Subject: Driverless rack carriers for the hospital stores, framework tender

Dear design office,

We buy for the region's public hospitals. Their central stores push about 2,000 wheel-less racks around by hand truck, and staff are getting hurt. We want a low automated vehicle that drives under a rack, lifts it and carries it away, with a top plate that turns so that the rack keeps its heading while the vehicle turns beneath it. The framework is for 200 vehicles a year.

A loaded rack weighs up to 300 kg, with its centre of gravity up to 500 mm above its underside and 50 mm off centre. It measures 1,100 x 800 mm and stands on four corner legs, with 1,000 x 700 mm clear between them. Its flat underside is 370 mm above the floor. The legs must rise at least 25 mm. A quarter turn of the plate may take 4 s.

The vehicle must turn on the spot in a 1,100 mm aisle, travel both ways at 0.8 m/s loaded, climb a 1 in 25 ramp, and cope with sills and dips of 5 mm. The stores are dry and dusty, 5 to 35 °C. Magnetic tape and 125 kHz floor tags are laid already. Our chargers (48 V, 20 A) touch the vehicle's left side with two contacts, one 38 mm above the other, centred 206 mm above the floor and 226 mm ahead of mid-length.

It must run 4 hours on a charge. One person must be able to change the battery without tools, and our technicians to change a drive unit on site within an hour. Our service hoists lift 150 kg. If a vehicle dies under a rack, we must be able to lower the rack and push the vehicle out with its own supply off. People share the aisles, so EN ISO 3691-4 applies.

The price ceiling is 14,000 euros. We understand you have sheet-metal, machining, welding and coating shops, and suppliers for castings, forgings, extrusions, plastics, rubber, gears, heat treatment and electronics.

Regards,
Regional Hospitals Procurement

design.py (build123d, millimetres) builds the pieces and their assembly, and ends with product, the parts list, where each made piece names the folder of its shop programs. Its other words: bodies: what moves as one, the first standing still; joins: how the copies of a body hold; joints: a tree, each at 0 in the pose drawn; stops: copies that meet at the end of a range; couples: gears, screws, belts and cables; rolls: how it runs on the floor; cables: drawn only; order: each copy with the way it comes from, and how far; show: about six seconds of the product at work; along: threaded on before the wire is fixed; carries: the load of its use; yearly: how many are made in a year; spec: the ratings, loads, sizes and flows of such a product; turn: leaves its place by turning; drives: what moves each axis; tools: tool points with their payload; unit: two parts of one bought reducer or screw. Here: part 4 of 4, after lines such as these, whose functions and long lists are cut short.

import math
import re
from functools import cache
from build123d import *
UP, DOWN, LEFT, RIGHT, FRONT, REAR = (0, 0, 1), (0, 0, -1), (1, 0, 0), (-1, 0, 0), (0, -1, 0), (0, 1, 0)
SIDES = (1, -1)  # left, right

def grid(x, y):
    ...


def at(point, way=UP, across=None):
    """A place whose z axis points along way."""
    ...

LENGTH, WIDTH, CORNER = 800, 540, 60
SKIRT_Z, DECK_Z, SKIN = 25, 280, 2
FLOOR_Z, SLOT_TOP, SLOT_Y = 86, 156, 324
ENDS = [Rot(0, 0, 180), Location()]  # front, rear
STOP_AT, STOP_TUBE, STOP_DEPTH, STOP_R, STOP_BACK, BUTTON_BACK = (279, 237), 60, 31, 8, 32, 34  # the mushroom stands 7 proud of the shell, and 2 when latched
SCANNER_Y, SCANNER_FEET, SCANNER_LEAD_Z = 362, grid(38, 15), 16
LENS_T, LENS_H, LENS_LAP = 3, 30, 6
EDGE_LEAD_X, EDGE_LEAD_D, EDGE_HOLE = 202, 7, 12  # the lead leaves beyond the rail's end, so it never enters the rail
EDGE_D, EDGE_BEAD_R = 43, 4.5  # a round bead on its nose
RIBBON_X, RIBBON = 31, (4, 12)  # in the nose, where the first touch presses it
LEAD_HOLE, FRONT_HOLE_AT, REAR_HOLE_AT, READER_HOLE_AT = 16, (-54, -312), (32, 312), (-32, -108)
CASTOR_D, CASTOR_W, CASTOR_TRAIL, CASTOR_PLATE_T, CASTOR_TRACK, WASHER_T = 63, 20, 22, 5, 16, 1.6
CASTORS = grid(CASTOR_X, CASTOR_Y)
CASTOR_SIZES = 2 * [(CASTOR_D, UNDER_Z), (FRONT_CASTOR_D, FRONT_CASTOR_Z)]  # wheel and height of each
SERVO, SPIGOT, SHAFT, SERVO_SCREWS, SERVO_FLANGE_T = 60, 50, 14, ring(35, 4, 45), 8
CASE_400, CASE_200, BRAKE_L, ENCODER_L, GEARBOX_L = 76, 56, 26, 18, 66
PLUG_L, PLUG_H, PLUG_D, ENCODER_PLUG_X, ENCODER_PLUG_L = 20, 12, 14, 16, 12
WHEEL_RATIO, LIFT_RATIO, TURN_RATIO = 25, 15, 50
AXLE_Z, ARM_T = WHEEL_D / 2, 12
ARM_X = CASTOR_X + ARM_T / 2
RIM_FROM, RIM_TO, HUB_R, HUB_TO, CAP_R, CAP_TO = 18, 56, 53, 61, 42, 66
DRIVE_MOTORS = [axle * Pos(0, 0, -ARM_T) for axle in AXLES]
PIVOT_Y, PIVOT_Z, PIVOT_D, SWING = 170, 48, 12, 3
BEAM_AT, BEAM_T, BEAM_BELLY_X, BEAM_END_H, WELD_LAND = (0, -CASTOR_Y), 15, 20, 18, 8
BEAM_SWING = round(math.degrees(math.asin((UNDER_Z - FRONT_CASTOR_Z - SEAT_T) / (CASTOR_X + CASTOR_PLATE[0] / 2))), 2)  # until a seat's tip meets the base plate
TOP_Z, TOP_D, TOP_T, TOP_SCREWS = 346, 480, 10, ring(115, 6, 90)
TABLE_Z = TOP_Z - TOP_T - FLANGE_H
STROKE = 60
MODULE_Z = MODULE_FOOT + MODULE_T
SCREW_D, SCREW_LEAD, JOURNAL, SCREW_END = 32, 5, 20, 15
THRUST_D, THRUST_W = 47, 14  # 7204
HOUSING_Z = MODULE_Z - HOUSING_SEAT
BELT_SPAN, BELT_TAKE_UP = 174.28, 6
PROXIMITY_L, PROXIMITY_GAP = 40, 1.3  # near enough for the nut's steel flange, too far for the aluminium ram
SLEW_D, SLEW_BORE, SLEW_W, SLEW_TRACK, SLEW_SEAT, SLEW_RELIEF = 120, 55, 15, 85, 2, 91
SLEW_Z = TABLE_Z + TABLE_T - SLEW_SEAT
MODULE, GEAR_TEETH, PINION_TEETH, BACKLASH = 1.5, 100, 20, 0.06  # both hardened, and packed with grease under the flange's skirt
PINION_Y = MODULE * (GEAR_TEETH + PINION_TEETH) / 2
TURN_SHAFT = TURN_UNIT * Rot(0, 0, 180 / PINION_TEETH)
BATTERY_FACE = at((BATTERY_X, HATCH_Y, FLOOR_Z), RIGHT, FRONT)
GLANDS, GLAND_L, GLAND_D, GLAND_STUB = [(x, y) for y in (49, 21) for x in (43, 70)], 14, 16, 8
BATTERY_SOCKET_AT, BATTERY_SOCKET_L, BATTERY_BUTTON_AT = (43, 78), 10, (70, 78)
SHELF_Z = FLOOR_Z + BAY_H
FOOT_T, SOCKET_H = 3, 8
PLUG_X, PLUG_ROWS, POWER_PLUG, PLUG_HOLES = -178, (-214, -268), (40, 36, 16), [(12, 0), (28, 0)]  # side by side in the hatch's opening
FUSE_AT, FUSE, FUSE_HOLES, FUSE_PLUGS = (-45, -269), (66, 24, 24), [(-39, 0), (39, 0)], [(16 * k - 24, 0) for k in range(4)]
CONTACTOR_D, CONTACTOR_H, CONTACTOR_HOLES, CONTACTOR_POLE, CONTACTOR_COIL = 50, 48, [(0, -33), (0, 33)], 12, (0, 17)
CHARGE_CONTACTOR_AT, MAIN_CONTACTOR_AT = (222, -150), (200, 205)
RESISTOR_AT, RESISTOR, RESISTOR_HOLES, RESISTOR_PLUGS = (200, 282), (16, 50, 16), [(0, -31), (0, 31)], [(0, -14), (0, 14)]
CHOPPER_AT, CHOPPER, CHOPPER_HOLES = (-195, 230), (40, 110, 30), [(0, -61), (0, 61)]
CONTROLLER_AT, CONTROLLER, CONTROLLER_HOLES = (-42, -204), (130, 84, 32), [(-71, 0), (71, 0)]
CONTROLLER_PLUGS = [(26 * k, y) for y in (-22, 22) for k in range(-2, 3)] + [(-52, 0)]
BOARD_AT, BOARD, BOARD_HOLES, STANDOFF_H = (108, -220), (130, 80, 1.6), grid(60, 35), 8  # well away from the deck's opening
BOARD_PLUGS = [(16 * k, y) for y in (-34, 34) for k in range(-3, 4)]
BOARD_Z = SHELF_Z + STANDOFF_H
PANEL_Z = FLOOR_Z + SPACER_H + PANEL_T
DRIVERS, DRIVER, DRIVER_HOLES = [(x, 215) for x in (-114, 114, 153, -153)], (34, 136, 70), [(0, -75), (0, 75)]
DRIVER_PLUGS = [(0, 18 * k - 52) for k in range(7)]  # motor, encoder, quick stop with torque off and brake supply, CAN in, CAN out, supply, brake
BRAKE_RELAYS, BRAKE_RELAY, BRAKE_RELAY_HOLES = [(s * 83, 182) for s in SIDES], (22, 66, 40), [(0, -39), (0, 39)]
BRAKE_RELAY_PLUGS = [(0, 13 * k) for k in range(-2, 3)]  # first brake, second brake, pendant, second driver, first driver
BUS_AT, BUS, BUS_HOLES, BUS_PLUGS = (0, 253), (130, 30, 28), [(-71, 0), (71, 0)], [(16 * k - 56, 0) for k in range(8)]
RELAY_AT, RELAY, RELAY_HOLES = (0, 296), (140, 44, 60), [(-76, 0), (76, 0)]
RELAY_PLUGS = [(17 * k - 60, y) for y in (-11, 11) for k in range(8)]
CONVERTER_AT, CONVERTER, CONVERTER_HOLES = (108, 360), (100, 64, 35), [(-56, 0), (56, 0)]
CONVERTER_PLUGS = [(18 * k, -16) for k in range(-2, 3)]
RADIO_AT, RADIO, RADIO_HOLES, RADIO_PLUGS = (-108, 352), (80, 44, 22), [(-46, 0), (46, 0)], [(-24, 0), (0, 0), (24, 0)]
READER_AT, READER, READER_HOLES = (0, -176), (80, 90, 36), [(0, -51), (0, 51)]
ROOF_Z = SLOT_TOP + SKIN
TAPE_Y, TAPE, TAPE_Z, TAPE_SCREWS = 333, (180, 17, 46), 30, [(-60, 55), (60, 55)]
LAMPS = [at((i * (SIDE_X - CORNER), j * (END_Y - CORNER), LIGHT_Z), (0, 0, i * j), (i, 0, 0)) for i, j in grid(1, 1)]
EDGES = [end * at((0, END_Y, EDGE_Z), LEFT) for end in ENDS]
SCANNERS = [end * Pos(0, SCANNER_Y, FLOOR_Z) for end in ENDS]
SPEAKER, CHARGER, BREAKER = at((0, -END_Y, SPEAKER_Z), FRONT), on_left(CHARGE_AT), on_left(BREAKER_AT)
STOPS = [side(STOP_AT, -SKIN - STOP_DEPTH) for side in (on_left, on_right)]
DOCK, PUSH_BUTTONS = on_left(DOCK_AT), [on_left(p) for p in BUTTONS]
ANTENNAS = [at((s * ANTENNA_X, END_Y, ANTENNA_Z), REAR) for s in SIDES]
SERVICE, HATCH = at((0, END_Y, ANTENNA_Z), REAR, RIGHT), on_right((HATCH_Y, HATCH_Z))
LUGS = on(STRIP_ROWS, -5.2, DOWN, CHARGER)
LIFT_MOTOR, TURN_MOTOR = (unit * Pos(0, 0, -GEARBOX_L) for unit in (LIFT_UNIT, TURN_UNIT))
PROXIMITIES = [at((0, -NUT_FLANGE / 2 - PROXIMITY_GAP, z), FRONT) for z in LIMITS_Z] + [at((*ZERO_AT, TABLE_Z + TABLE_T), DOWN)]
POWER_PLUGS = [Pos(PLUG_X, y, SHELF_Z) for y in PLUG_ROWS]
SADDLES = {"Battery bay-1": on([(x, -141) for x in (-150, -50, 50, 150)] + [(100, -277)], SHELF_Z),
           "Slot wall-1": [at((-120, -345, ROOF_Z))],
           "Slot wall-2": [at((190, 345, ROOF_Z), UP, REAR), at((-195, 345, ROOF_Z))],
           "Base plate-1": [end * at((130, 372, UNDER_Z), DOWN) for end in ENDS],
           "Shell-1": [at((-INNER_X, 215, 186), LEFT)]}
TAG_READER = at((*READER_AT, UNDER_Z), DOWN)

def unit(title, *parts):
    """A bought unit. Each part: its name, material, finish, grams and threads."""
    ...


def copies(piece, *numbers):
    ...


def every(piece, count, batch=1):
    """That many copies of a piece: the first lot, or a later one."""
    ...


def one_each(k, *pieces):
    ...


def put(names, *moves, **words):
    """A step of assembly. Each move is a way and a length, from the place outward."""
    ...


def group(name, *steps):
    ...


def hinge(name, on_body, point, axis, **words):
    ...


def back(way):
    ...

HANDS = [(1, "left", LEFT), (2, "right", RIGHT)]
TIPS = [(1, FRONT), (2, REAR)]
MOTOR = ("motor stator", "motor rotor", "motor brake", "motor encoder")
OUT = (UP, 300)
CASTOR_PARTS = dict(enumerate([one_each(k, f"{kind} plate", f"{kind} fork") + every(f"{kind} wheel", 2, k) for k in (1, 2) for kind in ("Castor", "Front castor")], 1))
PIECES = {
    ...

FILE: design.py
    **unit("servo driver 48 V, 15 A rated, 35 A peak, CAN, quick-stop input, two-channel safe torque off, brake output with its own 24 V input", ("Servo driver", "aluminium", "black paint", 420)),
    **unit("DC-DC converter 48 V to 24 V, 150 W, with 5 A input fuse", ("Converter", "aluminium", "aluminium", 400)),
    **unit("distribution block 2 poles 100 A, covered, fused ways: two of 40 A, three of 20 A", ("Bus block", "PA6", "grey plastic", 160)),
    **unit("configurable safety relay 24 V, PL d, CAN: six two-channel inputs, contactor monitoring, manual and automatic reset, instant and delayed safe outputs 4 A", ("Safety relay", "PA6", "#e8c21a plastic", 380)),
    **unit("relay module, two channels, each two changeover contacts 5 A, coils 24 V", ("Brake relay", "PA6", "grey plastic", 70)),
    **unit("aluminium-housed resistor 100 ohm 50 W", ("Precharge resistor", "aluminium", "aluminium", 35)),
    **unit("brake chopper 60 V with resistor 4 ohm, 50 W, 900 W peak", ("Brake chopper", "aluminium", "aluminium", 260)),
    **unit("Wi-Fi client 2.4 GHz, 24 V 3 W, powered by its Ethernet lead", ("Radio", "aluminium", "dark grey paint", 130)),
}

BODIES = {"frame": []}
for k, hand, _ in HANDS:
    BODIES[f"{hand} arm"] = (one_each(k, "Swing arm", "Pivot sleeve", "Castor seat", "Drive motor stator", "Drive motor brake", "Drive motor encoder", "Reducer spindle")
                             + every("Pivot bush", 2, k) + every("Drive motor screw", 4, k) + every("Reducer screw", 6, k) + every("Hub bearing inner ring", 2, k)
                             + copies("Castor plate", k) + every("Castor washer", 4, 2 * k - 1) + every("Castor screw", 4, 2 * k - 1))
    BODIES[f"{hand} wheel"] = one_each(k, "Reducer hub", "Hub plug", "Hub shaft seal", "Wheel rim", "Tyre") + every("Hub bearing outer ring", 2, k) + every("Rim screw", 6, k)
    BODIES[f"{hand} rotor"] = one_each(k, "Drive motor rotor", "Drive motor key", "Reducer sun")
BODIES["beam"] = (["Castor beam-1", "Pivot sleeve-3"] + every("Beam seat", 2) + every("Pivot bush", 2, 3) + every("Front castor plate", 2)
                  + [name for k in (2, 4) for name in every("Castor washer", 4, k) + every("Castor screw", 4, k)])
for k, (_, fork, *wheels) in CASTOR_PARTS.items():
    BODIES[f"castor {k}"], BODIES[f"castor wheel {k}"] = [fork], wheels  # twin wheels turn as one
BODIES |= {
    "screw": one_each(1, "Ball screw", "Bearing lock nut", "Stop ring", "Screw pulley", "Screw key", "Set screw", "End washer", "End screw") + every("Stop ring screw", 2) + every("Screw bearing inner ring", 2),
    "lift pulley": one_each(1, "Motor pulley", "Lift key", "Lift gearbox shaft") + one_each(2, "Set screw", "End washer", "End screw"),
    "lift rotor": ["Lift motor rotor-1"],
    "table": (one_each(1, "Lift table", "Ball nut", "Ram", "Turn gearbox", "Turn motor stator", "Turn motor brake", "Turn motor encoder", "Slewing bearing outer ring")
              + every("Ball nut screw", 6) + every("Ram screw", 6) + every("Post", 4) + every("Post bush", 4) + every("Upper post bush", 4) + every("Post screw", 4) + every("Turn gearbox screw", 4)
              + every("Slewing bearing screw", 8) + ["Proximity switch-3", "Switch nut-5"]),
    "pinion": one_each(1, "Pinion", "Turn key", "Turn gearbox shaft") + ["Set screw-3"],
    "turn rotor": ["Turn motor rotor-1"],
    "turn": one_each(1, "Top plate", "Plate flange", "Ring gear", "Zero flag screw", "Slewing bearing inner ring") + ["Dowel-3"] + every("Gear screw", 6) + every("Flange screw", 8) + every("Top plate screw", 6),
}


def joined(how, piece, others):
    return [[other, piece, how] for other in others]


def in_pairs(how, first, second):
    return [[a, b, how] for a, b in zip(first, second)]


SADDLE_SEATS = [seat for seat, places in SADDLES.items() for _ in places]
FRAME_DOWELS = copies("Dowel", 1, 2, 4, 5, 6, 7, 8, 9)
JOINS = [
    *joined("weld", "Base plate-1", every("Keel", 2) + every("Bulkhead", 4) + every("Wheel house", 2) + every("Slot wall", 2) + every("Skirt", 2) + one_each(1, "Seat pad", "Shell")),
    *joined("weld", "Shell-1", every("Bulkhead", 4) + every("Wheel house", 2) + every("Slot wall", 2) + every("Skirt", 2) + every("Stop pocket", 2) + one_each(1, "Hatch frame", "Deck rim")),
    *joined("weld", "Deck rim-1", every("Bulkhead", 4)), *in_pairs("weld", every("Stop plate", 2), every("Stop pocket", 2)),
    *in_pairs("weld", every("Bulkhead", 4), copies("Keel", 1, 1, 2, 2)), *in_pairs("weld", every("Bulkhead", 4), copies("Wheel house", 1, 1, 2, 2)),
    *in_pairs("weld", every("Clip tab", 2), copies("Bulkhead", 1, 3)), *in_pairs("weld", every("Pivot lug", 4), 2 * every("Pivot foot", 2)),
    *in_pairs("weld", every("Pivot sleeve", 2) + every("Castor seat", 2), 2 * every("Swing arm", 2)),
    *joined("weld", "Castor beam-1", ["Pivot sleeve-3"] + every("Beam seat", 2)), *joined("weld", "Pivot foot-3", every("Pivot lug", 2, 3)),
    *in_pairs("press", every("Pivot bush", 6), copies("Pivot sleeve", 1, 1, 2, 2, 3, 3)), *in_pairs("snap", every("Pivot clip", 3), every("Pivot pin", 3)),
    *in_pairs("overmould", every("Tyre", 2), every("Wheel rim", 2)), *in_pairs("press", every("Post bush", 4) + every("Upper post bush", 4), 2 * every("Post", 4)),
    *joined("press", "Base plate-1", FRAME_DOWELS), ["Dowel-3", "Plate flange-1", "press"], *joined("press", "Shell-1", every("Clinch nut", 2)),
    *joined("press", "Battery bay-1", every("Shelf stud", 4) + every("Plug stud", 4) + every("Standoff", 4)), *joined("press", "Slot wall-2", every("Radio stud", 4)),
    *[join for k in (1, 2) for join in joined("press", f"Skirt-{k}", every("Rail nut", 7, k) + every("Anchor nut", 4, k))], *in_pairs("glue", every("Cable saddle", len(SADDLE_SEATS)), SADDLE_SEATS),
    *[join for k in (1, 2, 3, 4) for join in joined("snap", f"Bulkhead-{k}", every("Grommet", 3, k))], *in_pairs("snap", every("Scanner grommet", 2), every("Slot wall", 2)),
    *joined("snap", "Base plate-1", every("Floor grommet", 3)), *in_pairs("snap", every("Edge grommet", 2), every("Skirt", 2)),
    *joined("glue", "Module base-1", every("Buffer", 4)), *joined("glue", "Shell-1", every("Lens", 4)), *in_pairs("glue", every("Light strip", 4), every("Lens", 4)),
    *in_pairs("glue", every("Edge cap", 4), copies("Edge rubber", 1, 1, 2, 2)), *in_pairs("glue", every("Switch ribbon", 2), every("Edge rubber", 2)),
    # The hatch pulls straight off its magnets, and the battery slides out behind it; neither has a joint
    *joined("glue", "Hatch frame-1", every("Magnet", 4)), *joined("magnet", "Hatch-1", every("Magnet", 4)), ["Battery pad-1", "Battery bay-1", "glue"],
    ["Battery cap-1", "Battery-1", "press"],
]

JOINTS = [
    *[joint for _, hand, way in HANDS for joint in (
        hinge(f"{hand} arm", "frame", (way[0] * ARM_X, PIVOT_Y, PIVOT_Z), LEFT, range=[-SWING, SWING]),
        hinge(f"{hand} wheel", f"{hand} arm", (way[0] * (ARM_X + (RIM_FROM + RIM_TO) / 2), 0, AXLE_Z), LEFT),
        hinge(f"{hand} rotor", f"{hand} arm", (way[0] * ARM_X, 0, AXLE_Z), LEFT))],
    hinge("beam", "frame", (*BEAM_AT, PIVOT_Z), FRONT, range=[-BEAM_SWING, BEAM_SWING]),
    *[joint for k, (x, y), (d, high), carrier in zip(CASTOR_PARTS, CASTORS, CASTOR_SIZES, ("left arm", "beam", "right arm", "beam")) for joint in (
        hinge(f"castor {k}", carrier, (x, y, high - 10), UP), hinge(f"castor wheel {k}", f"castor {k}", (x, y + CASTOR_TRAIL, d / 2), LEFT))],
    {"name": "lift", "type": "slide", "on": "frame", "moves": "table", "at": (0, 0, TABLE_Z), "axis": UP, "range": [0, STROKE]},
    hinge("screw", "frame", (0, 0, HOUSING_Z + THRUST_W), UP), hinge("lift pulley", "frame", (0, BELT_SPAN, MODULE_Z), UP),
    hinge("lift rotor", "frame", (0, BELT_SPAN, MODULE_Z + GEARBOX_L), UP),
    hinge("turn", "table", (0, 0, SLEW_Z + SLEW_W / 2), UP), hinge("pinion", "table", (0, PINION_Y, TABLE_Z), UP), hinge("turn rotor", "table", (0, PINION_Y, TABLE_Z - GEARBOX_L), UP),
]


def motor(name, k=1):
    return [f"{name} {part}-{k}" for part in MOTOR]


def geared_motor(name):
    return motor(name) + [f"{name} gearbox-1", f"{name} gearbox shaft-1"]


def castor(k):
    return [put(CASTOR_PARTS[k], (DOWN, 90)), put(every("Castor washer", 4, k), (DOWN, 100)), put(every("Castor screw", 4, k), (DOWN, 100))]


def drive_unit(k, hand, way):
    """Built and pinned into its bracket on the bench, then lifted in from below on to two dowels."""
    inward, reducer = back(way), one_each(k, "Reducer spindle", "Reducer sun", "Reducer hub", "Hub plug", "Hub shaft seal") + every("Hub bearing inner ring", 2, k) + every("Hub bearing outer ring", 2, k)
    return [
        group(f"{hand} motor", put(motor("Drive", k)), put(f"Drive motor key-{k}", (back((0, -way[0], 0)), 40))),
        group(f"{hand} tyre", put(f"Wheel rim-{k}"), put(f"Tyre-{k}", in_place="poured")),  # moulded on
        group(f"{hand} bracket", put(f"Pivot foot-{k}"), put(copies("Pivot lug", k, k + 2), (DOWN, 40))),  # welded, reamed in line and plated
        group(f"{hand} drive", put(f"Swing arm-{k}"), put(f"Pivot sleeve-{k}", (way, 60)), put(f"Castor seat-{k}", (DOWN, 70)),
              put(f"Pivot bush-{2 * k - 1}", (inward, 20)), put(f"Pivot bush-{2 * k}", (way, 20)),
              put(f"@{hand} bracket", (UP, 90)), put(f"Pivot pin-{k}", (inward, 90)), put(f"Pivot clip-{k}", (DOWN, 40)),
              put(reducer, (way, 20)), put(every("Reducer screw", 6, k), (inward, 80)),
              put(f"@{hand} motor", (inward, 90)), put(every("Drive motor screw", 4, k), (inward, 140)),
              put(f"@{hand} tyre", (way, 60)), put(every("Rim screw", 6, k), (way, 60)), *castor(2 * k - 1)),
        put(f"@{hand} drive", (DOWN, 160)), put(every("Pivot screw", 4, k), (DOWN, 90)),
    ]


def castor_beam():
    """Built and pinned into its bracket on the bench like a rocker, then lifted in from below on to two dowels."""
    return [
        group("beam bracket", put("Pivot foot-3"), put(every("Pivot lug", 2, 3), (DOWN, 40))),  # welded, reamed in line and plated
        group("beam", put("Castor beam-1"), put("Pivot sleeve-3", (REAR, 60)), put(every("Beam seat", 2), (UP, 20)),
              put("Pivot bush-5", (FRONT, 20)), put("Pivot bush-6", (REAR, 20)),
              put("@beam bracket", (UP, 90)), put("Pivot pin-3", (FRONT, 90)), put("Pivot clip-3", (DOWN, 40)), *castor(2), *castor(4)),
        put("@beam", (DOWN, 90)), put(every("Beam washer", 4), (DOWN, 90)), put(every("Pivot screw", 4, 3), (DOWN, 90)),
    ]


def saddles():
    """Each is pressed on to its face, from the open top or from below."""
    ways = [place.z_axis.direction for row in SADDLES.values() for place in row]
    return [put(f"Cable saddle-{k}", *([(tuple(way), 30), OUT] if abs(way.Z) < 0.5 else [(tuple(way), 150)])) for k, way in enumerate(ways, 1)]

FRAME_ORDER = [
    put("Base plate-1"), put("Seat pad-1", (UP, 20)), put(every("Keel", 2), (DOWN, 20)), put(copies("Bulkhead", 1, 2), (LEFT, 220)), put(copies("Bulkhead", 3, 4), (RIGHT, 220)),
    put(every("Wheel house", 2), OUT), put(every("Clip tab", 2), OUT),
    group("rear wall", put("Slot wall-2"), put(every("Radio stud", 4), (DOWN, 90))), put("Slot wall-1", OUT), put("@rear wall", OUT),
    group("shell", put("Shell-1"), put(every("Clinch nut", 2), (RIGHT, 30), OUT)),
    put("@shell", OUT),  # it is sprung open at its seam and drawn round the base plate
    *[step for k, way in TIPS for step in (group(f"skirt {k}", put(f"Skirt-{k}"), put(every("Rail nut", 7, k) + every("Anchor nut", 4, k), (back(way), 90))), put(f"@skirt {k}", (way, 90)))],
    put("Hatch frame-1", OUT), put(every("Stop pocket", 2), OUT), put(every("Stop plate", 2), OUT), put("Deck rim-1", (UP, 20)),
    # The pad is now milled from above, the base plate drilled, reamed and tapped from below, and the frame powder-coated
    put(FRAME_DOWELS, OUT), put(every("Magnet", 4), (RIGHT, 20)), put(every("Floor grommet", 3), (DOWN, 90)),
    put(every("Grommet", 3) + every("Grommet", 3, 3), (FRONT, 20), OUT), put(every("Grommet", 3, 2) + every("Grommet", 3, 4), (REAR, 20), OUT),
    *[put(f"Scanner grommet-{k}", (way, 90)) for k, way in TIPS],
]

MODULE_ORDER = [
    group("screw", put(["Ball screw-1", "Ball nut-1"]), put("Stop ring-1", (UP, 20)), put(every("Stop ring screw", 2), (UP, 40)), put("Ram-1", (UP, 120)), put(every("Ball nut screw", 6), (DOWN, 160)),
          put("Bearing housing-1", (DOWN, 90)), *[put(one_each(k, "Screw bearing inner ring", "Screw bearing outer ring"), (DOWN, 80)) for k in (2, 1)], put("Bearing lock nut-1", (DOWN, 60))),
    group("lift motor", put(geared_motor("Lift")), put("Lift key-1", (RIGHT, 40)), put("Motor pulley-1", (DOWN, 40)), put("Set screw-2", (REAR, 60)),
          put("End washer-2", (DOWN, 20)), put("End screw-2", (DOWN, 20))),
    group("turn motor", put(geared_motor("Turn")), put("Turn key-1", (TURN_SHAFT.x_axis.direction, 40)), put("Pinion-1", (UP, 40)), put("Set screw-3", (TURN_SHAFT.y_axis.direction, 60))),
    group("table", put("Lift table-1"), put(every("Post", 4), (DOWN, 20)), put(every("Post screw", 4), (UP, 40)), put(every("Upper post bush", 4), (DOWN, 130)), put(every("Post bush", 4), (DOWN, 40)),
          put("@turn motor", (DOWN, 200)), put(every("Turn gearbox screw", 4), (UP, 40)),
          put("Proximity switch-3", (DOWN, 200)), put("Switch nut-5", (DOWN, 200))),
    group("flange", put("Plate flange-1"), put("Ring gear-1", (DOWN, 40)), put(every("Gear screw", 6), (UP, 40)), put("Zero flag screw-1", (DOWN, 40)), put("Dowel-3", (UP, 20))),
    group("limits", put("Limit bracket-1"), put(every("Proximity switch", 2), (FRONT, 60)), put(copies("Switch nut", 1, 3), (REAR, 30)), put(copies("Switch nut", 2, 4), (FRONT, 60))),
    group("jack", put("Jack block-1"), put("Jack screw-1", (FRONT, 40)), put("Jack nut-1", (REAR, 30))),
    group("module", put("Module base-1"), put("@screw", (UP, 60)), put(every("Housing screw", 4), (DOWN, 60)), put(every("Guide rod", 4), (UP, 220)), put(every("Rod screw", 4), (DOWN, 60)),
          put(every("Buffer", 4), (UP, 220)), put("@jack", (UP, 220)), put(every("Jack block screw", 2), (DOWN, 60)),
          put("@lift motor", (UP, 240)), put(every("Lift gearbox screw", 4), (DOWN, 60)), put("Screw key-1", (LEFT, 130)),
          put("Screw pulley-1", (DOWN, 40)), put("Set screw-1", (REAR, 40), (DOWN, 40)), put("End washer-1", (DOWN, 20)), put("End screw-1", (DOWN, 20)),
          put("Belt-1", in_place="wound"),  # looped over the small pulley, put on with the large one, and tightened by the jack screw
          put("@limits", (FRONT, 60)), put(every("Limit bracket screw", 2), (UP, 20), (FRONT, 40)), put("@table", (UP, 220)), put(every("Ram screw", 6), (UP, 60)),
          put(["Slewing bearing outer ring-1", "Slewing bearing inner ring-1"], (UP, 40)), put(every("Slewing bearing screw", 8), (UP, 40)),
          put("@flange", (UP, 50)), put(every("Flange screw", 8), (UP, 40))),
    put("@module", OUT), put(every("Module screw", 4), (DOWN, 80)), put("Belt guard-1", (DOWN, 80)), put(every("Guard screw", 4), (DOWN, 80)),
]

FITTINGS_ORDER = [
    *[step for k, way in TIPS for step in (
        put(f"Scanner-{k}", (way, 90)), put(every("Scanner screw", 4, k), OUT), put(f"Edge rail-{k}", (way, 20)), put(every("Rail screw", 7, k), (way, 30)),
        group(f"edge {k}", put(f"Edge rubber-{k}"), put(f"Switch ribbon-{k}", (LEFT, 430))),
        put(f"@edge {k}", ((way[1], 0, 0), 490)), put(f"Edge grommet-{k}", (back(way), 20), (DOWN, 60)),  # slid on with its lead last
        put(every("Anchor screw", 4, k), (back(way), 20), (DOWN, 60)), put(f"Edge cap-{2 * k - 1}", ((way[1], 0, 0), 80)), put(f"Edge cap-{2 * k}", ((-way[1], 0, 0), 80)))],
    *castor_beam(),
    *[step for k, way in TIPS for step in (
        group(f"tape sensor {k}", put(f"Tape bracket-{k}"), put(f"Tape sensor-{k}", (way, 30)), put(every("Tape sensor screw", 2, k), (back(way), 50))), put(f"@tape sensor {k}", (DOWN, 90)))],
    put(every("Tape bracket screw", 4), (DOWN, 90)), put("Tag reader-1", (DOWN, 90)), put(every("Reader screw", 2), (DOWN, 90)),
    *[step for k, (i, j) in enumerate(grid(1, 1), 1) for step in (
        group(f"light {k}", put(f"Lens-{k}"), put(f"Light strip-{k}", (UP, 40))), put(f"@light {k}", ((-i, -j, 0), 8), ((-i, 0, 0), 50), ((0, -j, 0), 25), OUT))],
    put("Speaker-1", (FRONT, 80)), put(every("Speaker screw", 4), (REAR, 30), OUT),
    put(every("Antenna", 2), (REAR, 80)), put(["Service socket-1", "Socket flange-1"], (REAR, 80)), put(every("Panel nut", 2) + ["Socket nut-1"], (FRONT, 40), OUT),
    put("Contactor-2", (RIGHT, 10), OUT), put(copies("Device screw", 23, 24), OUT), put("Docking sensor-1", (LEFT, 40)), put("Panel nut-3", (RIGHT, 40), OUT),
    group("charging plate", put("Charge insulator-1"), put(every("Contact strip", 2), (LEFT, 20)), put(every("Strip screw", 4) + every("Terminal screw", 2), (LEFT, 40)),
          put(every("Strip nut", 6), (RIGHT, 30))),
    put("@charging plate", (LEFT, 40)), put(every("Insulator washer", 2), (LEFT, 30)), put(every("Insulator screw", 2), (LEFT, 30)),
    put(every("Ring lug", 2), (RIGHT, 30), OUT), put(every("Terminal nut", 2), (RIGHT, 30), OUT),
    put(["Radio-1", "Converter-1"], (UP, 10), (FRONT, 30), OUT), put(every("Radio nut", 4), OUT),
    group("panel", put("Panel-1"), put(every("Servo driver", 4) + every("Brake relay", 2) + one_each(1, "Bus block", "Safety relay", "Contactor", "Precharge resistor", "Brake chopper"), (UP, 20)), put(every("Device screw", 22), (UP, 110))),
    put(every("Spacer", 6), OUT), put("@panel", OUT), put(every("Panel screw", 6), OUT),
    put(["Breaker-1", "Breaker lever-1"], (RIGHT, 25), OUT), put(every("Breaker screw", 4), (LEFT, 30)),
    *[put([f"Push button-{k}", f"{name} ring-1"], (LEFT, 50)) for k, name in enumerate(("Start", "Halt", "Reset"), 1)], put(every("Button nut", 3), (RIGHT, 40), OUT),
    *[step for k, _, way in HANDS for step in (put(one_each(k, "Stop button body", "Stop button head"), (way, 90)), put(f"Stop button nut-{k}", (back(way), 40), OUT))],
    group("bay", put("Battery bay-1"), put(every("Shelf stud", 4) + every("Plug stud", 4) + every("Standoff", 4), (DOWN, 130)), put("Battery pad-1", (DOWN, 130)),
          put(one_each(1, "Fuse box", "Controller", "Power socket", "Charge socket"), (UP, 30)), put(every("Shelf nut", 4) + every("Plug nut", 4), (UP, 70)),
          put("IO board-1", (UP, 70)), put(every("Board screw", 4), (UP, 70))),
    put("@bay", OUT), put(every("Bay screw", 4), OUT), *saddles(),
]

CLOSING_ORDER = [
    put(every("Clip spacer", 4), OUT), put(every("Motor lead clip", 2) + every("Signal lead clip", 2), OUT), put(every("Clip screw", 4), OUT),
    put(copies("Clip spacer", 5, 6, 7), OUT), put(["Turn lead clip-1"] + every("Signal lead clip", 2, 2), OUT), put(copies("Clip screw", 5, 6, 7), (REAR, 20), OUT),
    # The bolt is screwed to the battery beforehand, and shot once the battery is home
    put(["Battery-1", "Battery cap-1"] + every("Battery gland", 4) + every("Battery screw", 3), (RIGHT, 470)), put("Battery latch-1", (UP, 10), (RIGHT, 100)), put(every("Latch screw", 4), (RIGHT, 100)),
    put(["Power plug-1", "Charge plug-1"], (RIGHT, 25), (DOWN, 6), (RIGHT, 80)),  # by hand, through the hatch
    group("hatch", put("Hatch-1"), put("Hatch pull-1", (RIGHT, 30)), put(every("Pull nut", 2), (LEFT, 20))), put("@hatch", (RIGHT, 30)),
    put("Deck-1", (UP, 80)), put(every("Deck screw", 14), (UP, 80)), put("Top plate-1", (UP, 20)), put(every("Top plate screw", 6), (UP, 40)),
]


# ---------------------------------------------------------------- cables

BEND, LOOP = 3.2, 7  # radius of a fixed bend and of a loop that rolls with the lift, in cable diameters


def port(place, point=(0, 0, 0), way=UP, body="frame"):
    """Where a cable leaves a part, and which way."""
    end = place * at(point, way)
    return body, end.position, end.z_axis.direction


def sockets(origin, z, plugs):
    return [port(Pos(*origin, z), (*plug, SOCKET_H)) for plug in plugs]


def cable(d, colour, start, end, way):
    """Each word of way is a straight run to new coordinates, a letter alone to the end's. A lead from the table starts with a hanging loop of two wide bends."""
    path = [start[1]]
    for word in way.split():
        goal = {axis: float(value) if value else getattr(end[1], axis.upper()) for axis, value in re.findall(r"([xyz])([-.\d]*)", word)}
        path.append(Vector(*[goal.get(axis, now) for axis, now in zip("xyz", path[-1])]))
    through, hangs = [start], start[0] == "table"
    for k, (before, corner, after) in enumerate(zip(path, path[1:], path[2:])):
        a, b = (corner - before).normalized(), (after - corner).normalized()
        body, radius = start[0] if hangs and k == 0 else end[0], d * (LOOP if hangs and k < 2 else BEND)
        half = math.radians(a.get_angle(b)) / 2
        leg, crown = radius * math.tan(half), (b - a).normalized() * radius * (1 / math.cos(half) - 1)
        bend = [(body, corner - a * leg, a), (body, corner + crown, (a + b).normalized()), (body, corner + b * leg, b)]
        through += bend[1:] if (bend[0][1] - through[-1][1]).length < 1 else bend
    through.append((end[0], end[1], -end[2]))
    return {"d": d, "finish": f"{colour} rubber", "through": [[body, [round(c, 2) for c in point], [round(c, 3) for c in heading]] for body, point, heading in through]}


def motor_ports(face, length, body, *ways):
    """The plugs of the motor, the encoder and the brake; their angled hoods are turned to these ways."""
    plugs = ((0, 10 - length), (ENCODER_PLUG_X, -length - BRAKE_L), (-ENCODER_PLUG_X, -length - BRAKE_L / 2))
    return [port(face, (x + ENCODER_PLUG_L / 2 * way[0], SERVO / 2 + PLUG_H / 2 * (1 + way[1]), z + PLUG_D / 2 * way[2]), way, body) for (x, z), way in zip(plugs, ways)]


def poles(place):
    """Plus and minus of a battery plug, then of its socket."""
    return [port(place, (s * POWER_PLUG[0], k * POWER_PLUG[1] / 4, POWER_PLUG[2] / 2), (s, 0, 0)) for s in (-1, 1) for k in (-1, 1)]


battery = [port(BATTERY_FACE, (*gland, GLAND_L)) for gland in GLANDS] + [port(BATTERY_FACE, (*BATTERY_SOCKET_AT, BATTERY_SOCKET_L))]
power_plug, charge_plug = (poles(place) for place in POWER_PLUGS)
fuse = sockets(FUSE_AT, SHELF_Z + FUSE[2], FUSE_PLUGS)
CONTACTOR_PLUGS = [(s * CONTACTOR_POLE, y) for y in (-4, 6) for s in (-1, 1)] + [CONTACTOR_COIL]
main_switch, charge_switch = (sockets(place, z + CONTACTOR_H, CONTACTOR_PLUGS) for place, z in ((MAIN_CONTACTOR_AT, PANEL_Z), (CHARGE_CONTACTOR_AT, FLOOR_Z)))
resistor, chopper = sockets(RESISTOR_AT, PANEL_Z + RESISTOR[2], RESISTOR_PLUGS), sockets(CHOPPER_AT, PANEL_Z + CHOPPER[2], [(0, 0)])
breaker = [port(BREAKER, (0, y, -72), DOWN) for y in (-30, 30, 18)]
strips = [port(lug, (24, 0, 4), LEFT) for lug in LUGS]
bus, converter = sockets(BUS_AT, PANEL_Z + BUS[2], BUS_PLUGS), sockets(CONVERTER_AT, ROOF_Z + CONVERTER[2], CONVERTER_PLUGS)
relay, radio = sockets(RELAY_AT, PANEL_Z + RELAY[2], RELAY_PLUGS), sockets(RADIO_AT, ROOF_Z + RADIO[2], RADIO_PLUGS)
controller, board = sockets(CONTROLLER_AT, SHELF_Z + CONTROLLER[2], CONTROLLER_PLUGS), sockets(BOARD_AT, BOARD_Z, BOARD_PLUGS)
turn_driver, lift_driver, left_driver, right_driver = (sockets(place, PANEL_Z + DRIVER[2], DRIVER_PLUGS) for place in DRIVERS)
left_brake_relay, right_brake_relay = (sockets(place, PANEL_Z + BRAKE_RELAY[2], BRAKE_RELAY_PLUGS) for place in BRAKE_RELAYS)
left_motor, right_motor = (motor_ports(face, CASE_400, f"{hand} arm", REAR, REAR, REAR) for face, (_, hand, _) in zip(DRIVE_MOTORS, HANDS))
lift_motor, turn_motor = motor_ports(LIFT_MOTOR, CASE_200, "frame", REAR, REAR, RIGHT), motor_ports(TURN_MOTOR, CASE_200, "table", DOWN, DOWN)
switches = [port(place, (0, 0, PROXIMITY_L), UP, body) for place, body in zip(PROXIMITIES, ("frame", "frame", "table"))]
lights = [port(lamp, (-20, CORNER - SKIN - LENS_T - 4, 0), FRONT) for lamp in LAMPS]
buttons = [port(place, (0, 0, -BUTTON_BACK), DOWN) for place in PUSH_BUTTONS]
stops = [port(place, (0, 0, -STOP_BACK), DOWN) for place in STOPS]
edges = [port(place, (RIBBON_X, 0, EDGE_LEAD_X), RIGHT) for place in EDGES]
scanners, scanner_warnings = ([port(place, (0, -33, SCANNER_LEAD_Z + z), FRONT) for place in SCANNERS] for z in (-2.5, 3))
tapes = [port(end, (TAPE[0] / 2, TAPE_Y + TAPE[1] / 2, TAPE_Z + 30), LEFT) for end in ENDS]
antennas = [port(place, (0, 0, -14), DOWN) for place in ANTENNAS]
service = [port(SERVICE, (*point, -16), DOWN) for point in ((-4, 2), (4, 2), (0, -4))]

# The fixed leads are tied into looms, which lie in the saddles and grommets; each ends in a keyed, latching plug or a shrouded terminal
CABLES = [
    # Motors: phases (4 x 1.5 for the wheels, 4 x 0.75 for lift and turn; the turn's lead has 2 x 0.5 mm2 for its brake too), then the encoder. The moving leads are chain cable, held by clips
    cable(8, "orange", turn_motor[0], turn_driver[0], "z121 x-114y111.2 z256 y z"),
    cable(5, "green", turn_motor[1], turn_driver[1], "z109 x115.5y109.7 z254 y220 x y z"),
    cable(10, "orange", left_motor[0], left_driver[0], "z130 xz188 z233 y z"),
    cable(5, "green", left_motor[1], left_driver[1], "z134 x140.5y32z200 z230.5 y xz207 z"),
    cable(10, "orange", right_motor[0], right_driver[0], "z130 xz188 z233 y z"),
    cable(5, "green", right_motor[1], right_driver[1], "z134 x-140.5y-22z200 z230.5 y xz207 z"),
    cable(8, "orange", lift_motor[0], lift_driver[0], "y242 x58 x74z226 x y z"),
    cable(5, "green", lift_motor[1], lift_driver[1], "y233 x104 y z219 xz209 z"),
    # Brakes of the wheels and the lift: driver to brake relay, and relay to brake, tied to the motor's lead
    cable(3, "brown", left_driver[6], left_brake_relay[4], "z214 x z182 y z"),
    cable(4, "brown", left_motor[2], left_brake_relay[0], "z132 x148z192 z241 y130 x y z"),
    cable(3, "brown", right_driver[6], right_brake_relay[4], "z210 x z182 y z"),
    cable(4, "brown", right_motor[2], right_brake_relay[0], "z132 x-148y-10z200 z241 y130 x y z"),
    cable(3, "brown", lift_driver[6], left_brake_relay[3], "z210 x93 z190 y222 xy210 y z"),
    cable(4, "brown", lift_motor[2], left_brake_relay[1], "x45 y x z"),
    # and the pendant's release leads, straight from the service socket
    cable(4, "brown", service[0], left_brake_relay[2], "y360 y348z263 y280 x y z"),
    cable(4, "brown", service[1], right_brake_relay[2], "y360 y348z263 y280 x y z"),
    # Battery leads, 10 mm2, and the BMS's data lead
    cable(8, "black", battery[0], power_plug[1], "x-244 yz x"),
    cable(8, "red", battery[1], power_plug[0], "x-244 yz x"),
    cable(8, "black", battery[2], charge_plug[1], "x-255 yz x"),
    cable(8, "red", battery[3], charge_plug[0], "x-255 yz x"),
    cable(4, "black", battery[4], controller[0], "x-232 z205 yz219 z244 x z"),
    # 48 V: 10 mm2 to the bus block, 6 mm2 for charging
    cable(7, "red", power_plug[2], fuse[0], "x-115 y z246 x z"),
    cable(7, "red", fuse[3], breaker[0], "z246 x15 x38z206 x175 y-114 y-100z186 y99 y109z y x"),
    cable(7, "red", breaker[1], main_switch[1], "x164 y x z"),
    cable(7, "red", main_switch[0], bus[4], "z214 y264 x z180 yz167 z"),
    cable(7, "black", power_plug[3], bus[3], "x-115 y-144 x-176 y-107 y-93z181 y140 x-52 y191 xy217 y z"),
    cable(5, "red", charge_plug[2], fuse[1], "x-116 z250 x-86 x-76y x z"),
    cable(5, "red", fuse[2], charge_switch[0], "z254 x36 z214 x y z"),
    cable(5, "red", charge_switch[1], strips[0], "z152 xz168 z187 y-172z198 z y"),
    cable(5, "black", charge_plug[3], strips[1], "x-122 x-105y-288 x200 y-264 y-254z y-186 x y"),
    # Drivers' supply, 2 x 4 mm2 for the wheels and 2 x 1.5 for lift, turn and chopper; the converter's is 6 mm2 up to its own fuse
    cable(8, "grey", bus[0], turn_driver[5], "z226 x z"),
    cable(10, "grey", bus[1], right_driver[5], "z240 x z"),
    cable(10, "grey", bus[6], left_driver[5], "z240 x z"),
    cable(8, "grey", bus[7], lift_driver[5], "z226 x z"),
    cable(7, "grey", bus[2], chopper[0], "z206 y208 x-138 x-152y x z"),
    cable(3, "red", main_switch[2], resistor[0], "z188 y z162 xz155 z"),
    cable(3, "red", main_switch[3], resistor[1], "z188 y z162 xz155 z"),
    cable(5, "red", breaker[2], converter[4], "x176 y x z"),
    cable(3, "black", bus[5], converter[1], "z190 y272z z218 x y z"),
    # 24 V
    cable(5, "grey", converter[3], board[13], "z246 y262 xy244 y z"),
    cable(5, "grey", converter[2], controller[9], "z250 y216 x144 y x z"),
    cable(6, "grey", converter[0], relay[15], "z211 xz223 z254 y300 z214 yz203 z"),
    # CAN, with 24 V for the drivers' logic
    cable(5, "purple", controller[5], right_driver[3], "z247 x-140 y z222 xz212 z"),
    cable(5, "purple", right_driver[4], turn_driver[4], "z216 x z"),
    cable(5, "purple", turn_driver[3], lift_driver[3], "z223 x13 x22z216 x z"),
    cable(5, "purple", lift_driver[4], left_driver[4], "z216 x z"),
    cable(5, "purple", left_driver[3], relay[5], "z234 x y z"),
    cable(4, "purple", controller[4], board[0], "z244 y x z"),
    # Stop circuit, two channels in each lead: what stops the vehicle
    cable(4, "yellow", stops[0], relay[14], "x191 x183y292 x z208 yz199 z"),
    cable(4, "yellow", stops[1], relay[8], "x-191 x-183y292 x z208 yz199 z"),
    cable(4, "yellow", edges[0], relay[2], "y-372 z64 x-110 y-309 x-54 z168 x-92y-339 x-192 z214 y-113 y-101z194 y215 y223z206 y244 x y z"),
    cable(4, "yellow", edges[1], relay[13], "y372 z64 x110 y309 x32 z103 x96 z124 yz129 z214 x z"),
    cable(6, "yellow", scanners[0], relay[9], "y-300 z182 x-70y-349 x-184 y-308 y-289z214 y-132 y-118z y300 z234 x z207 yz196 z"),
    cable(6, "yellow", scanners[1], relay[10], "y298 x-56 x-67y x-96 z214 x z"),
    cable(3, "yellow", buttons[2], relay[4], "x220 y228 x176 z218 x y276 z202 yz196 z"),
    # and what it acts on: the main contactor, and each driver's quick stop, torque and brake supply
    cable(4, "yellow", main_switch[4], relay[12], "z203 y276 x y z"),
    cable(5, "yellow", relay[0], turn_driver[2], "z222 x y z"),
    cable(5, "yellow", relay[1], right_driver[2], "z234 x y z"),
    cable(5, "yellow", relay[6], left_driver[2], "z234 x y z"),
    cable(5, "yellow", relay[7], lift_driver[2], "z226 y x z"),
    # The scanners' warning fields, guidance and radio
    cable(4, "black", scanner_warnings[0], controller[3], "y-307 z261 y-252 xy z"),
    cable(4, "black", scanner_warnings[1], controller[10], "y286 x-108 y312 z250 x-150 y x z"),
    cable(4, "black", tapes[0], controller[1], "x-103 y-315 x-54 z244 xy-296 y z"),
    cable(4, "black", tapes[1], controller[8], "x103 y315 x32 z102 x104 z198 y144 x184 y-152 x z244 y z"),
    cable(4, "black", port(TAG_READER, (READER_HOLE_AT[0], -READER[1] / 2, 24), FRONT), controller[2], "y-108 z194 y-136 z244 y-198 xy-206 y z"),
    cable(4, "blue", radio[1], controller[6], "z201 x-160 x-172z177 x-238 y-108 x-196 z206 y-152 x z244 y z"),
    cable(4, "blue", service[2], controller[7], "y340 z214 x-160 x-176z182 x-240 y-104 z210 x-176 y-148 x-72 z244 x y z"),
    cable(3, "black", antennas[0], radio[2], "y z198 x z"),
    cable(3, "black", antennas[1], radio[0], "y368 x z206 yz196 z"),
    # I/O board
    cable(3, "black", lights[3], board[1], "y-356 z178 x z222 y z"),
    cable(3, "black", port(SPEAKER, (0, 0, -22), DOWN), board[2], "y-368 x y z"),
    cable(3, "black", charge_switch[4], board[3], "z217 x112 y-206 xy-212 y z"),
    cable(3, "black", lights[1], board[4], "y-310 y-304z194 y-276 x z222 y z"),
    cable(3, "black", port(DOCK, (0, 0, -24), DOWN), board[5], "x236 y x z"),
    cable(3, "black", lights[0], board[6], "y378 y368z184 y296 x176y288 y168 y162z194 y148 x188y141 y z217 x z"),
    cable(3, "black", switches[0], board[7], "y-91 z194 y-136 z217 x y z"),
    cable(3, "black", switches[1], board[8], "y-132 x y-166 y-171z217 y z"),
    cable(5, "black", switches[2], board[9], "z144 x-115.5y-78.3 z248 y-140 z198 x z230 y z"),
    cable(3, "black", lights[2], board[10], "y308 x-240 y100 x-228y93 y-112 z222 y-132 x-160 x-154z214 x-30 x-24z218 x y z"),
    cable(3, "black", buttons[0], board[11], "x192 y152 z198 y-140 z218 x y z"),
    cable(3, "black", buttons[1], board[12], "x226 y156 z194 x192 y-144 z217 x y z"),
]

product = {
    "name": "Under-ride AGV with lifting, turning plate",
    "yearly": 200,
    "pieces": PIECES,
    "bodies": BODIES,
    "joins": JOINS,
    "joints": JOINTS,
    # The lift's switches trip about 6 mm before each stop, and it creeps from there
    "stops": [*[stop for k, hand, _ in HANDS for stop in ({"joint": f"{hand} arm", "at": SWING, "between": [f"Swing arm-{k}", "Base plate-1"]},
                                                        {"joint": f"{hand} arm", "at": -SWING, "between": [f"Swing arm-{k}", f"Bulkhead-{2 * k}"]})],
              *[{"joint": "beam", "at": s * BEAM_SWING, "between": [f"Beam seat-{k}", "Base plate-1"]} for k, s in enumerate(SIDES, 1)],
              {"joint": "lift", "at": 0, "between": ["Post-1", "Buffer-1"]}, {"joint": "lift", "at": STROKE, "between": ["Ball nut-1", "Stop ring-1"]}],
    # The motors drive the joints; a couple names the joint as the driver
    "couples": [*[{"follows": f"{hand} rotor", "drive": f"{hand} wheel", "ratio": -WHEEL_RATIO, "between": one_each(k, "Reducer sun", "Reducer hub"), "unit": True} for k, hand, _ in HANDS],
                {"follows": "screw", "drive": "lift", "ratio": -360 / SCREW_LEAD, "between": ["Ball screw-1", "Ball nut-1"], "unit": True},
                {"follows": "lift pulley", "drive": "screw", "between": ["Motor pulley-1", "Screw pulley-1"], "belt": "Belt-1"},
                {"follows": "lift rotor", "drive": "lift pulley", "ratio": LIFT_RATIO, "between": ["Lift motor rotor-1", "Lift gearbox shaft-1"], "unit": True},
                {"follows": "pinion", "drive": "turn", "ratio": -GEAR_TEETH / PINION_TEETH, "between": ["Pinion-1", "Ring gear-1"]},
                {"follows": "turn rotor", "drive": "pinion", "ratio": TURN_RATIO, "between": ["Turn motor rotor-1", "Turn gearbox shaft-1"], "unit": True}],
    # Wheels: 1.27 N m x 25 x 0.9. Lift and turn could give more; their drivers' current limits hold them to what belt, screw and gears bear
    "drives": [*[{"joint": f"{hand} wheel", "by": motor("Drive", k)[:2], "rated": 28, "peak": 70, "speed": 720, "brake": True} for k, hand, _ in HANDS],
               {"joint": "lift", "by": motor("Lift")[:2], "rated": 4700, "peak": 9000, "speed": 8, "brake": True},
               {"joint": "turn", "by": motor("Turn")[:2], "rated": 80, "peak": 160, "speed": 45, "brake": True}],
    "tools": [{"on": "Top plate-1", "at": (0, 0, TOP_Z), "payload_kg": 300}],
    "rolls": {"along": FRONT, "wheels": [*[[f"{hand} wheel", f"Tyre-{k}"] for k, hand, _ in HANDS], *[[f"castor wheel {k}", *BODIES[f"castor wheel {k}"]] for k in CASTOR_PARTS]]},
    "carries": [{"on": ["Top plate-1"], "newtons": 2940}],
    # Rails
    #   48 V from the battery, 60 A and 100 A for 10 s: grey plug, 80 A fuse, 63 A breaker, main contactor, bus block (10 mm2); all drives at peak take 87 A
    #     then 40 A fuses for the wheels' drivers (4 mm2), and 20 A fuses for lift, turn and the brake chopper (1.5 mm2)
    #     100 ohm across the contactor charge the drivers' capacitors before it closes; the chopper takes the braking energy when the battery is full or cut off
    #   48 V, 20 A for charging: contact strips, charge contactor, 30 A fuse, red plug, battery (6 mm2)
    #   24 V, 6 A from the converter, which hangs on the breaker ahead of the contactor: controller, safety relay, I/O board (fused 1.5 A),
    #     and the drivers' logic through the purple CAN cable
    #   24 V safe, 2 A, from the safety relay: the drivers' torque-off inputs and brake outputs, by the yellow cables
    #   24 V, 1 A, from the pendant's own battery: the brake relays and the three brakes behind them, by the brown release leads
    #   3.3 V, 0.5 A from the I/O board's own converter: its processor and CAN transceiver
    # Motors by the orange cables, encoders by the green ones, spring-applied brakes by the brown ones (the turn's by its orange one); each driver gives 15 A, and 35 A at peak
    #   turn, 200 W, 6 A, 18 A at peak: Servo driver-1          lift, 200 W, 6 A, 18 A at peak: Servo driver-2
    #   left wheel, 400 W, 11 A, 33 A at peak: Servo driver-3   right wheel, the same: Servo driver-4
    # Both scanners' warning outputs: controller, black cables. Someone within 0.9 m of the protective field slows the vehicle to 0.3 m/s at 0.5 m/s2, its usual ramp
    # Both scanners' OSSD pairs: safety relay, yellow cables; it feeds the scanners and selects their fields (2.1 m at full speed, 2.7 m down a slope, which floor tags mark). A trip is a stop of category 1:
    #   the relay's instant output starts the drivers' quick stop, 0.8 m/s2 on the motors, 1.2 s at most; its delayed outputs cut torque and brake supply after 1.3 s,
    #   so the brakes close at rest. The contactor stays in, and the vehicle goes on by itself 2 s after the field is clear
    # Both stop buttons and both safety edges: safety relay, yellow cables. They cut torque, brake supply and main contactor at once, so the brakes close without software,
    #   and need the reset button; a welded contactor shows at its mirror contact and blocks it. The controller counts these stops, and tries each brake against its motor at start-up
    # Rescue: a pendant on the service socket has two hold-to-run buttons. Each pulls its own brake relay channels, which switch both leads of a brake from the driver to the pendant,
    #   so nothing on board need be live. Wheels: the first channels of Brake relay-1 and -2. Lift: the second channel of Brake relay-1;
    #   the sinking plate drives its motor into the brake chopper, which holds it to 14 mm/s
    # Both tape sensors, the tag reader and the battery's BMS (black), radio and service socket (blue): controller; the antennas: radio
    # I/O board, black cables: J6 docking sensor, J8 and J9 lift down and up, J10 plate zero, J12 start, J13 halt,
    #   J2, J5, J7 and J11 corner lights, J3 speaker, J4 charge contactor. There is no fan
    "cables": CABLES,
    "order": FRAME_ORDER + FITTINGS_ORDER + MODULE_ORDER + [step for hand in HANDS for step in drive_unit(*hand)] + CLOSING_ORDER,
    "show": [{"light": True, "seconds": 0.3}, {"move": {"roll": 450}, "seconds": 1.4}, {"move": {"lift": STROKE}, "seconds": 1.1}, {"move": {"turn": 180}, "seconds": 1.4},
             {"move": {"roll": 0}, "seconds": 1.4}, {"move": {"lift": 0}, "seconds": 0.9}],
    "spec": {"size": [573, LENGTH + 2 * EDGE_D, TOP_Z], "grams": 110000, "volts": 48, "watts": 220, "run_hours": 4},
}
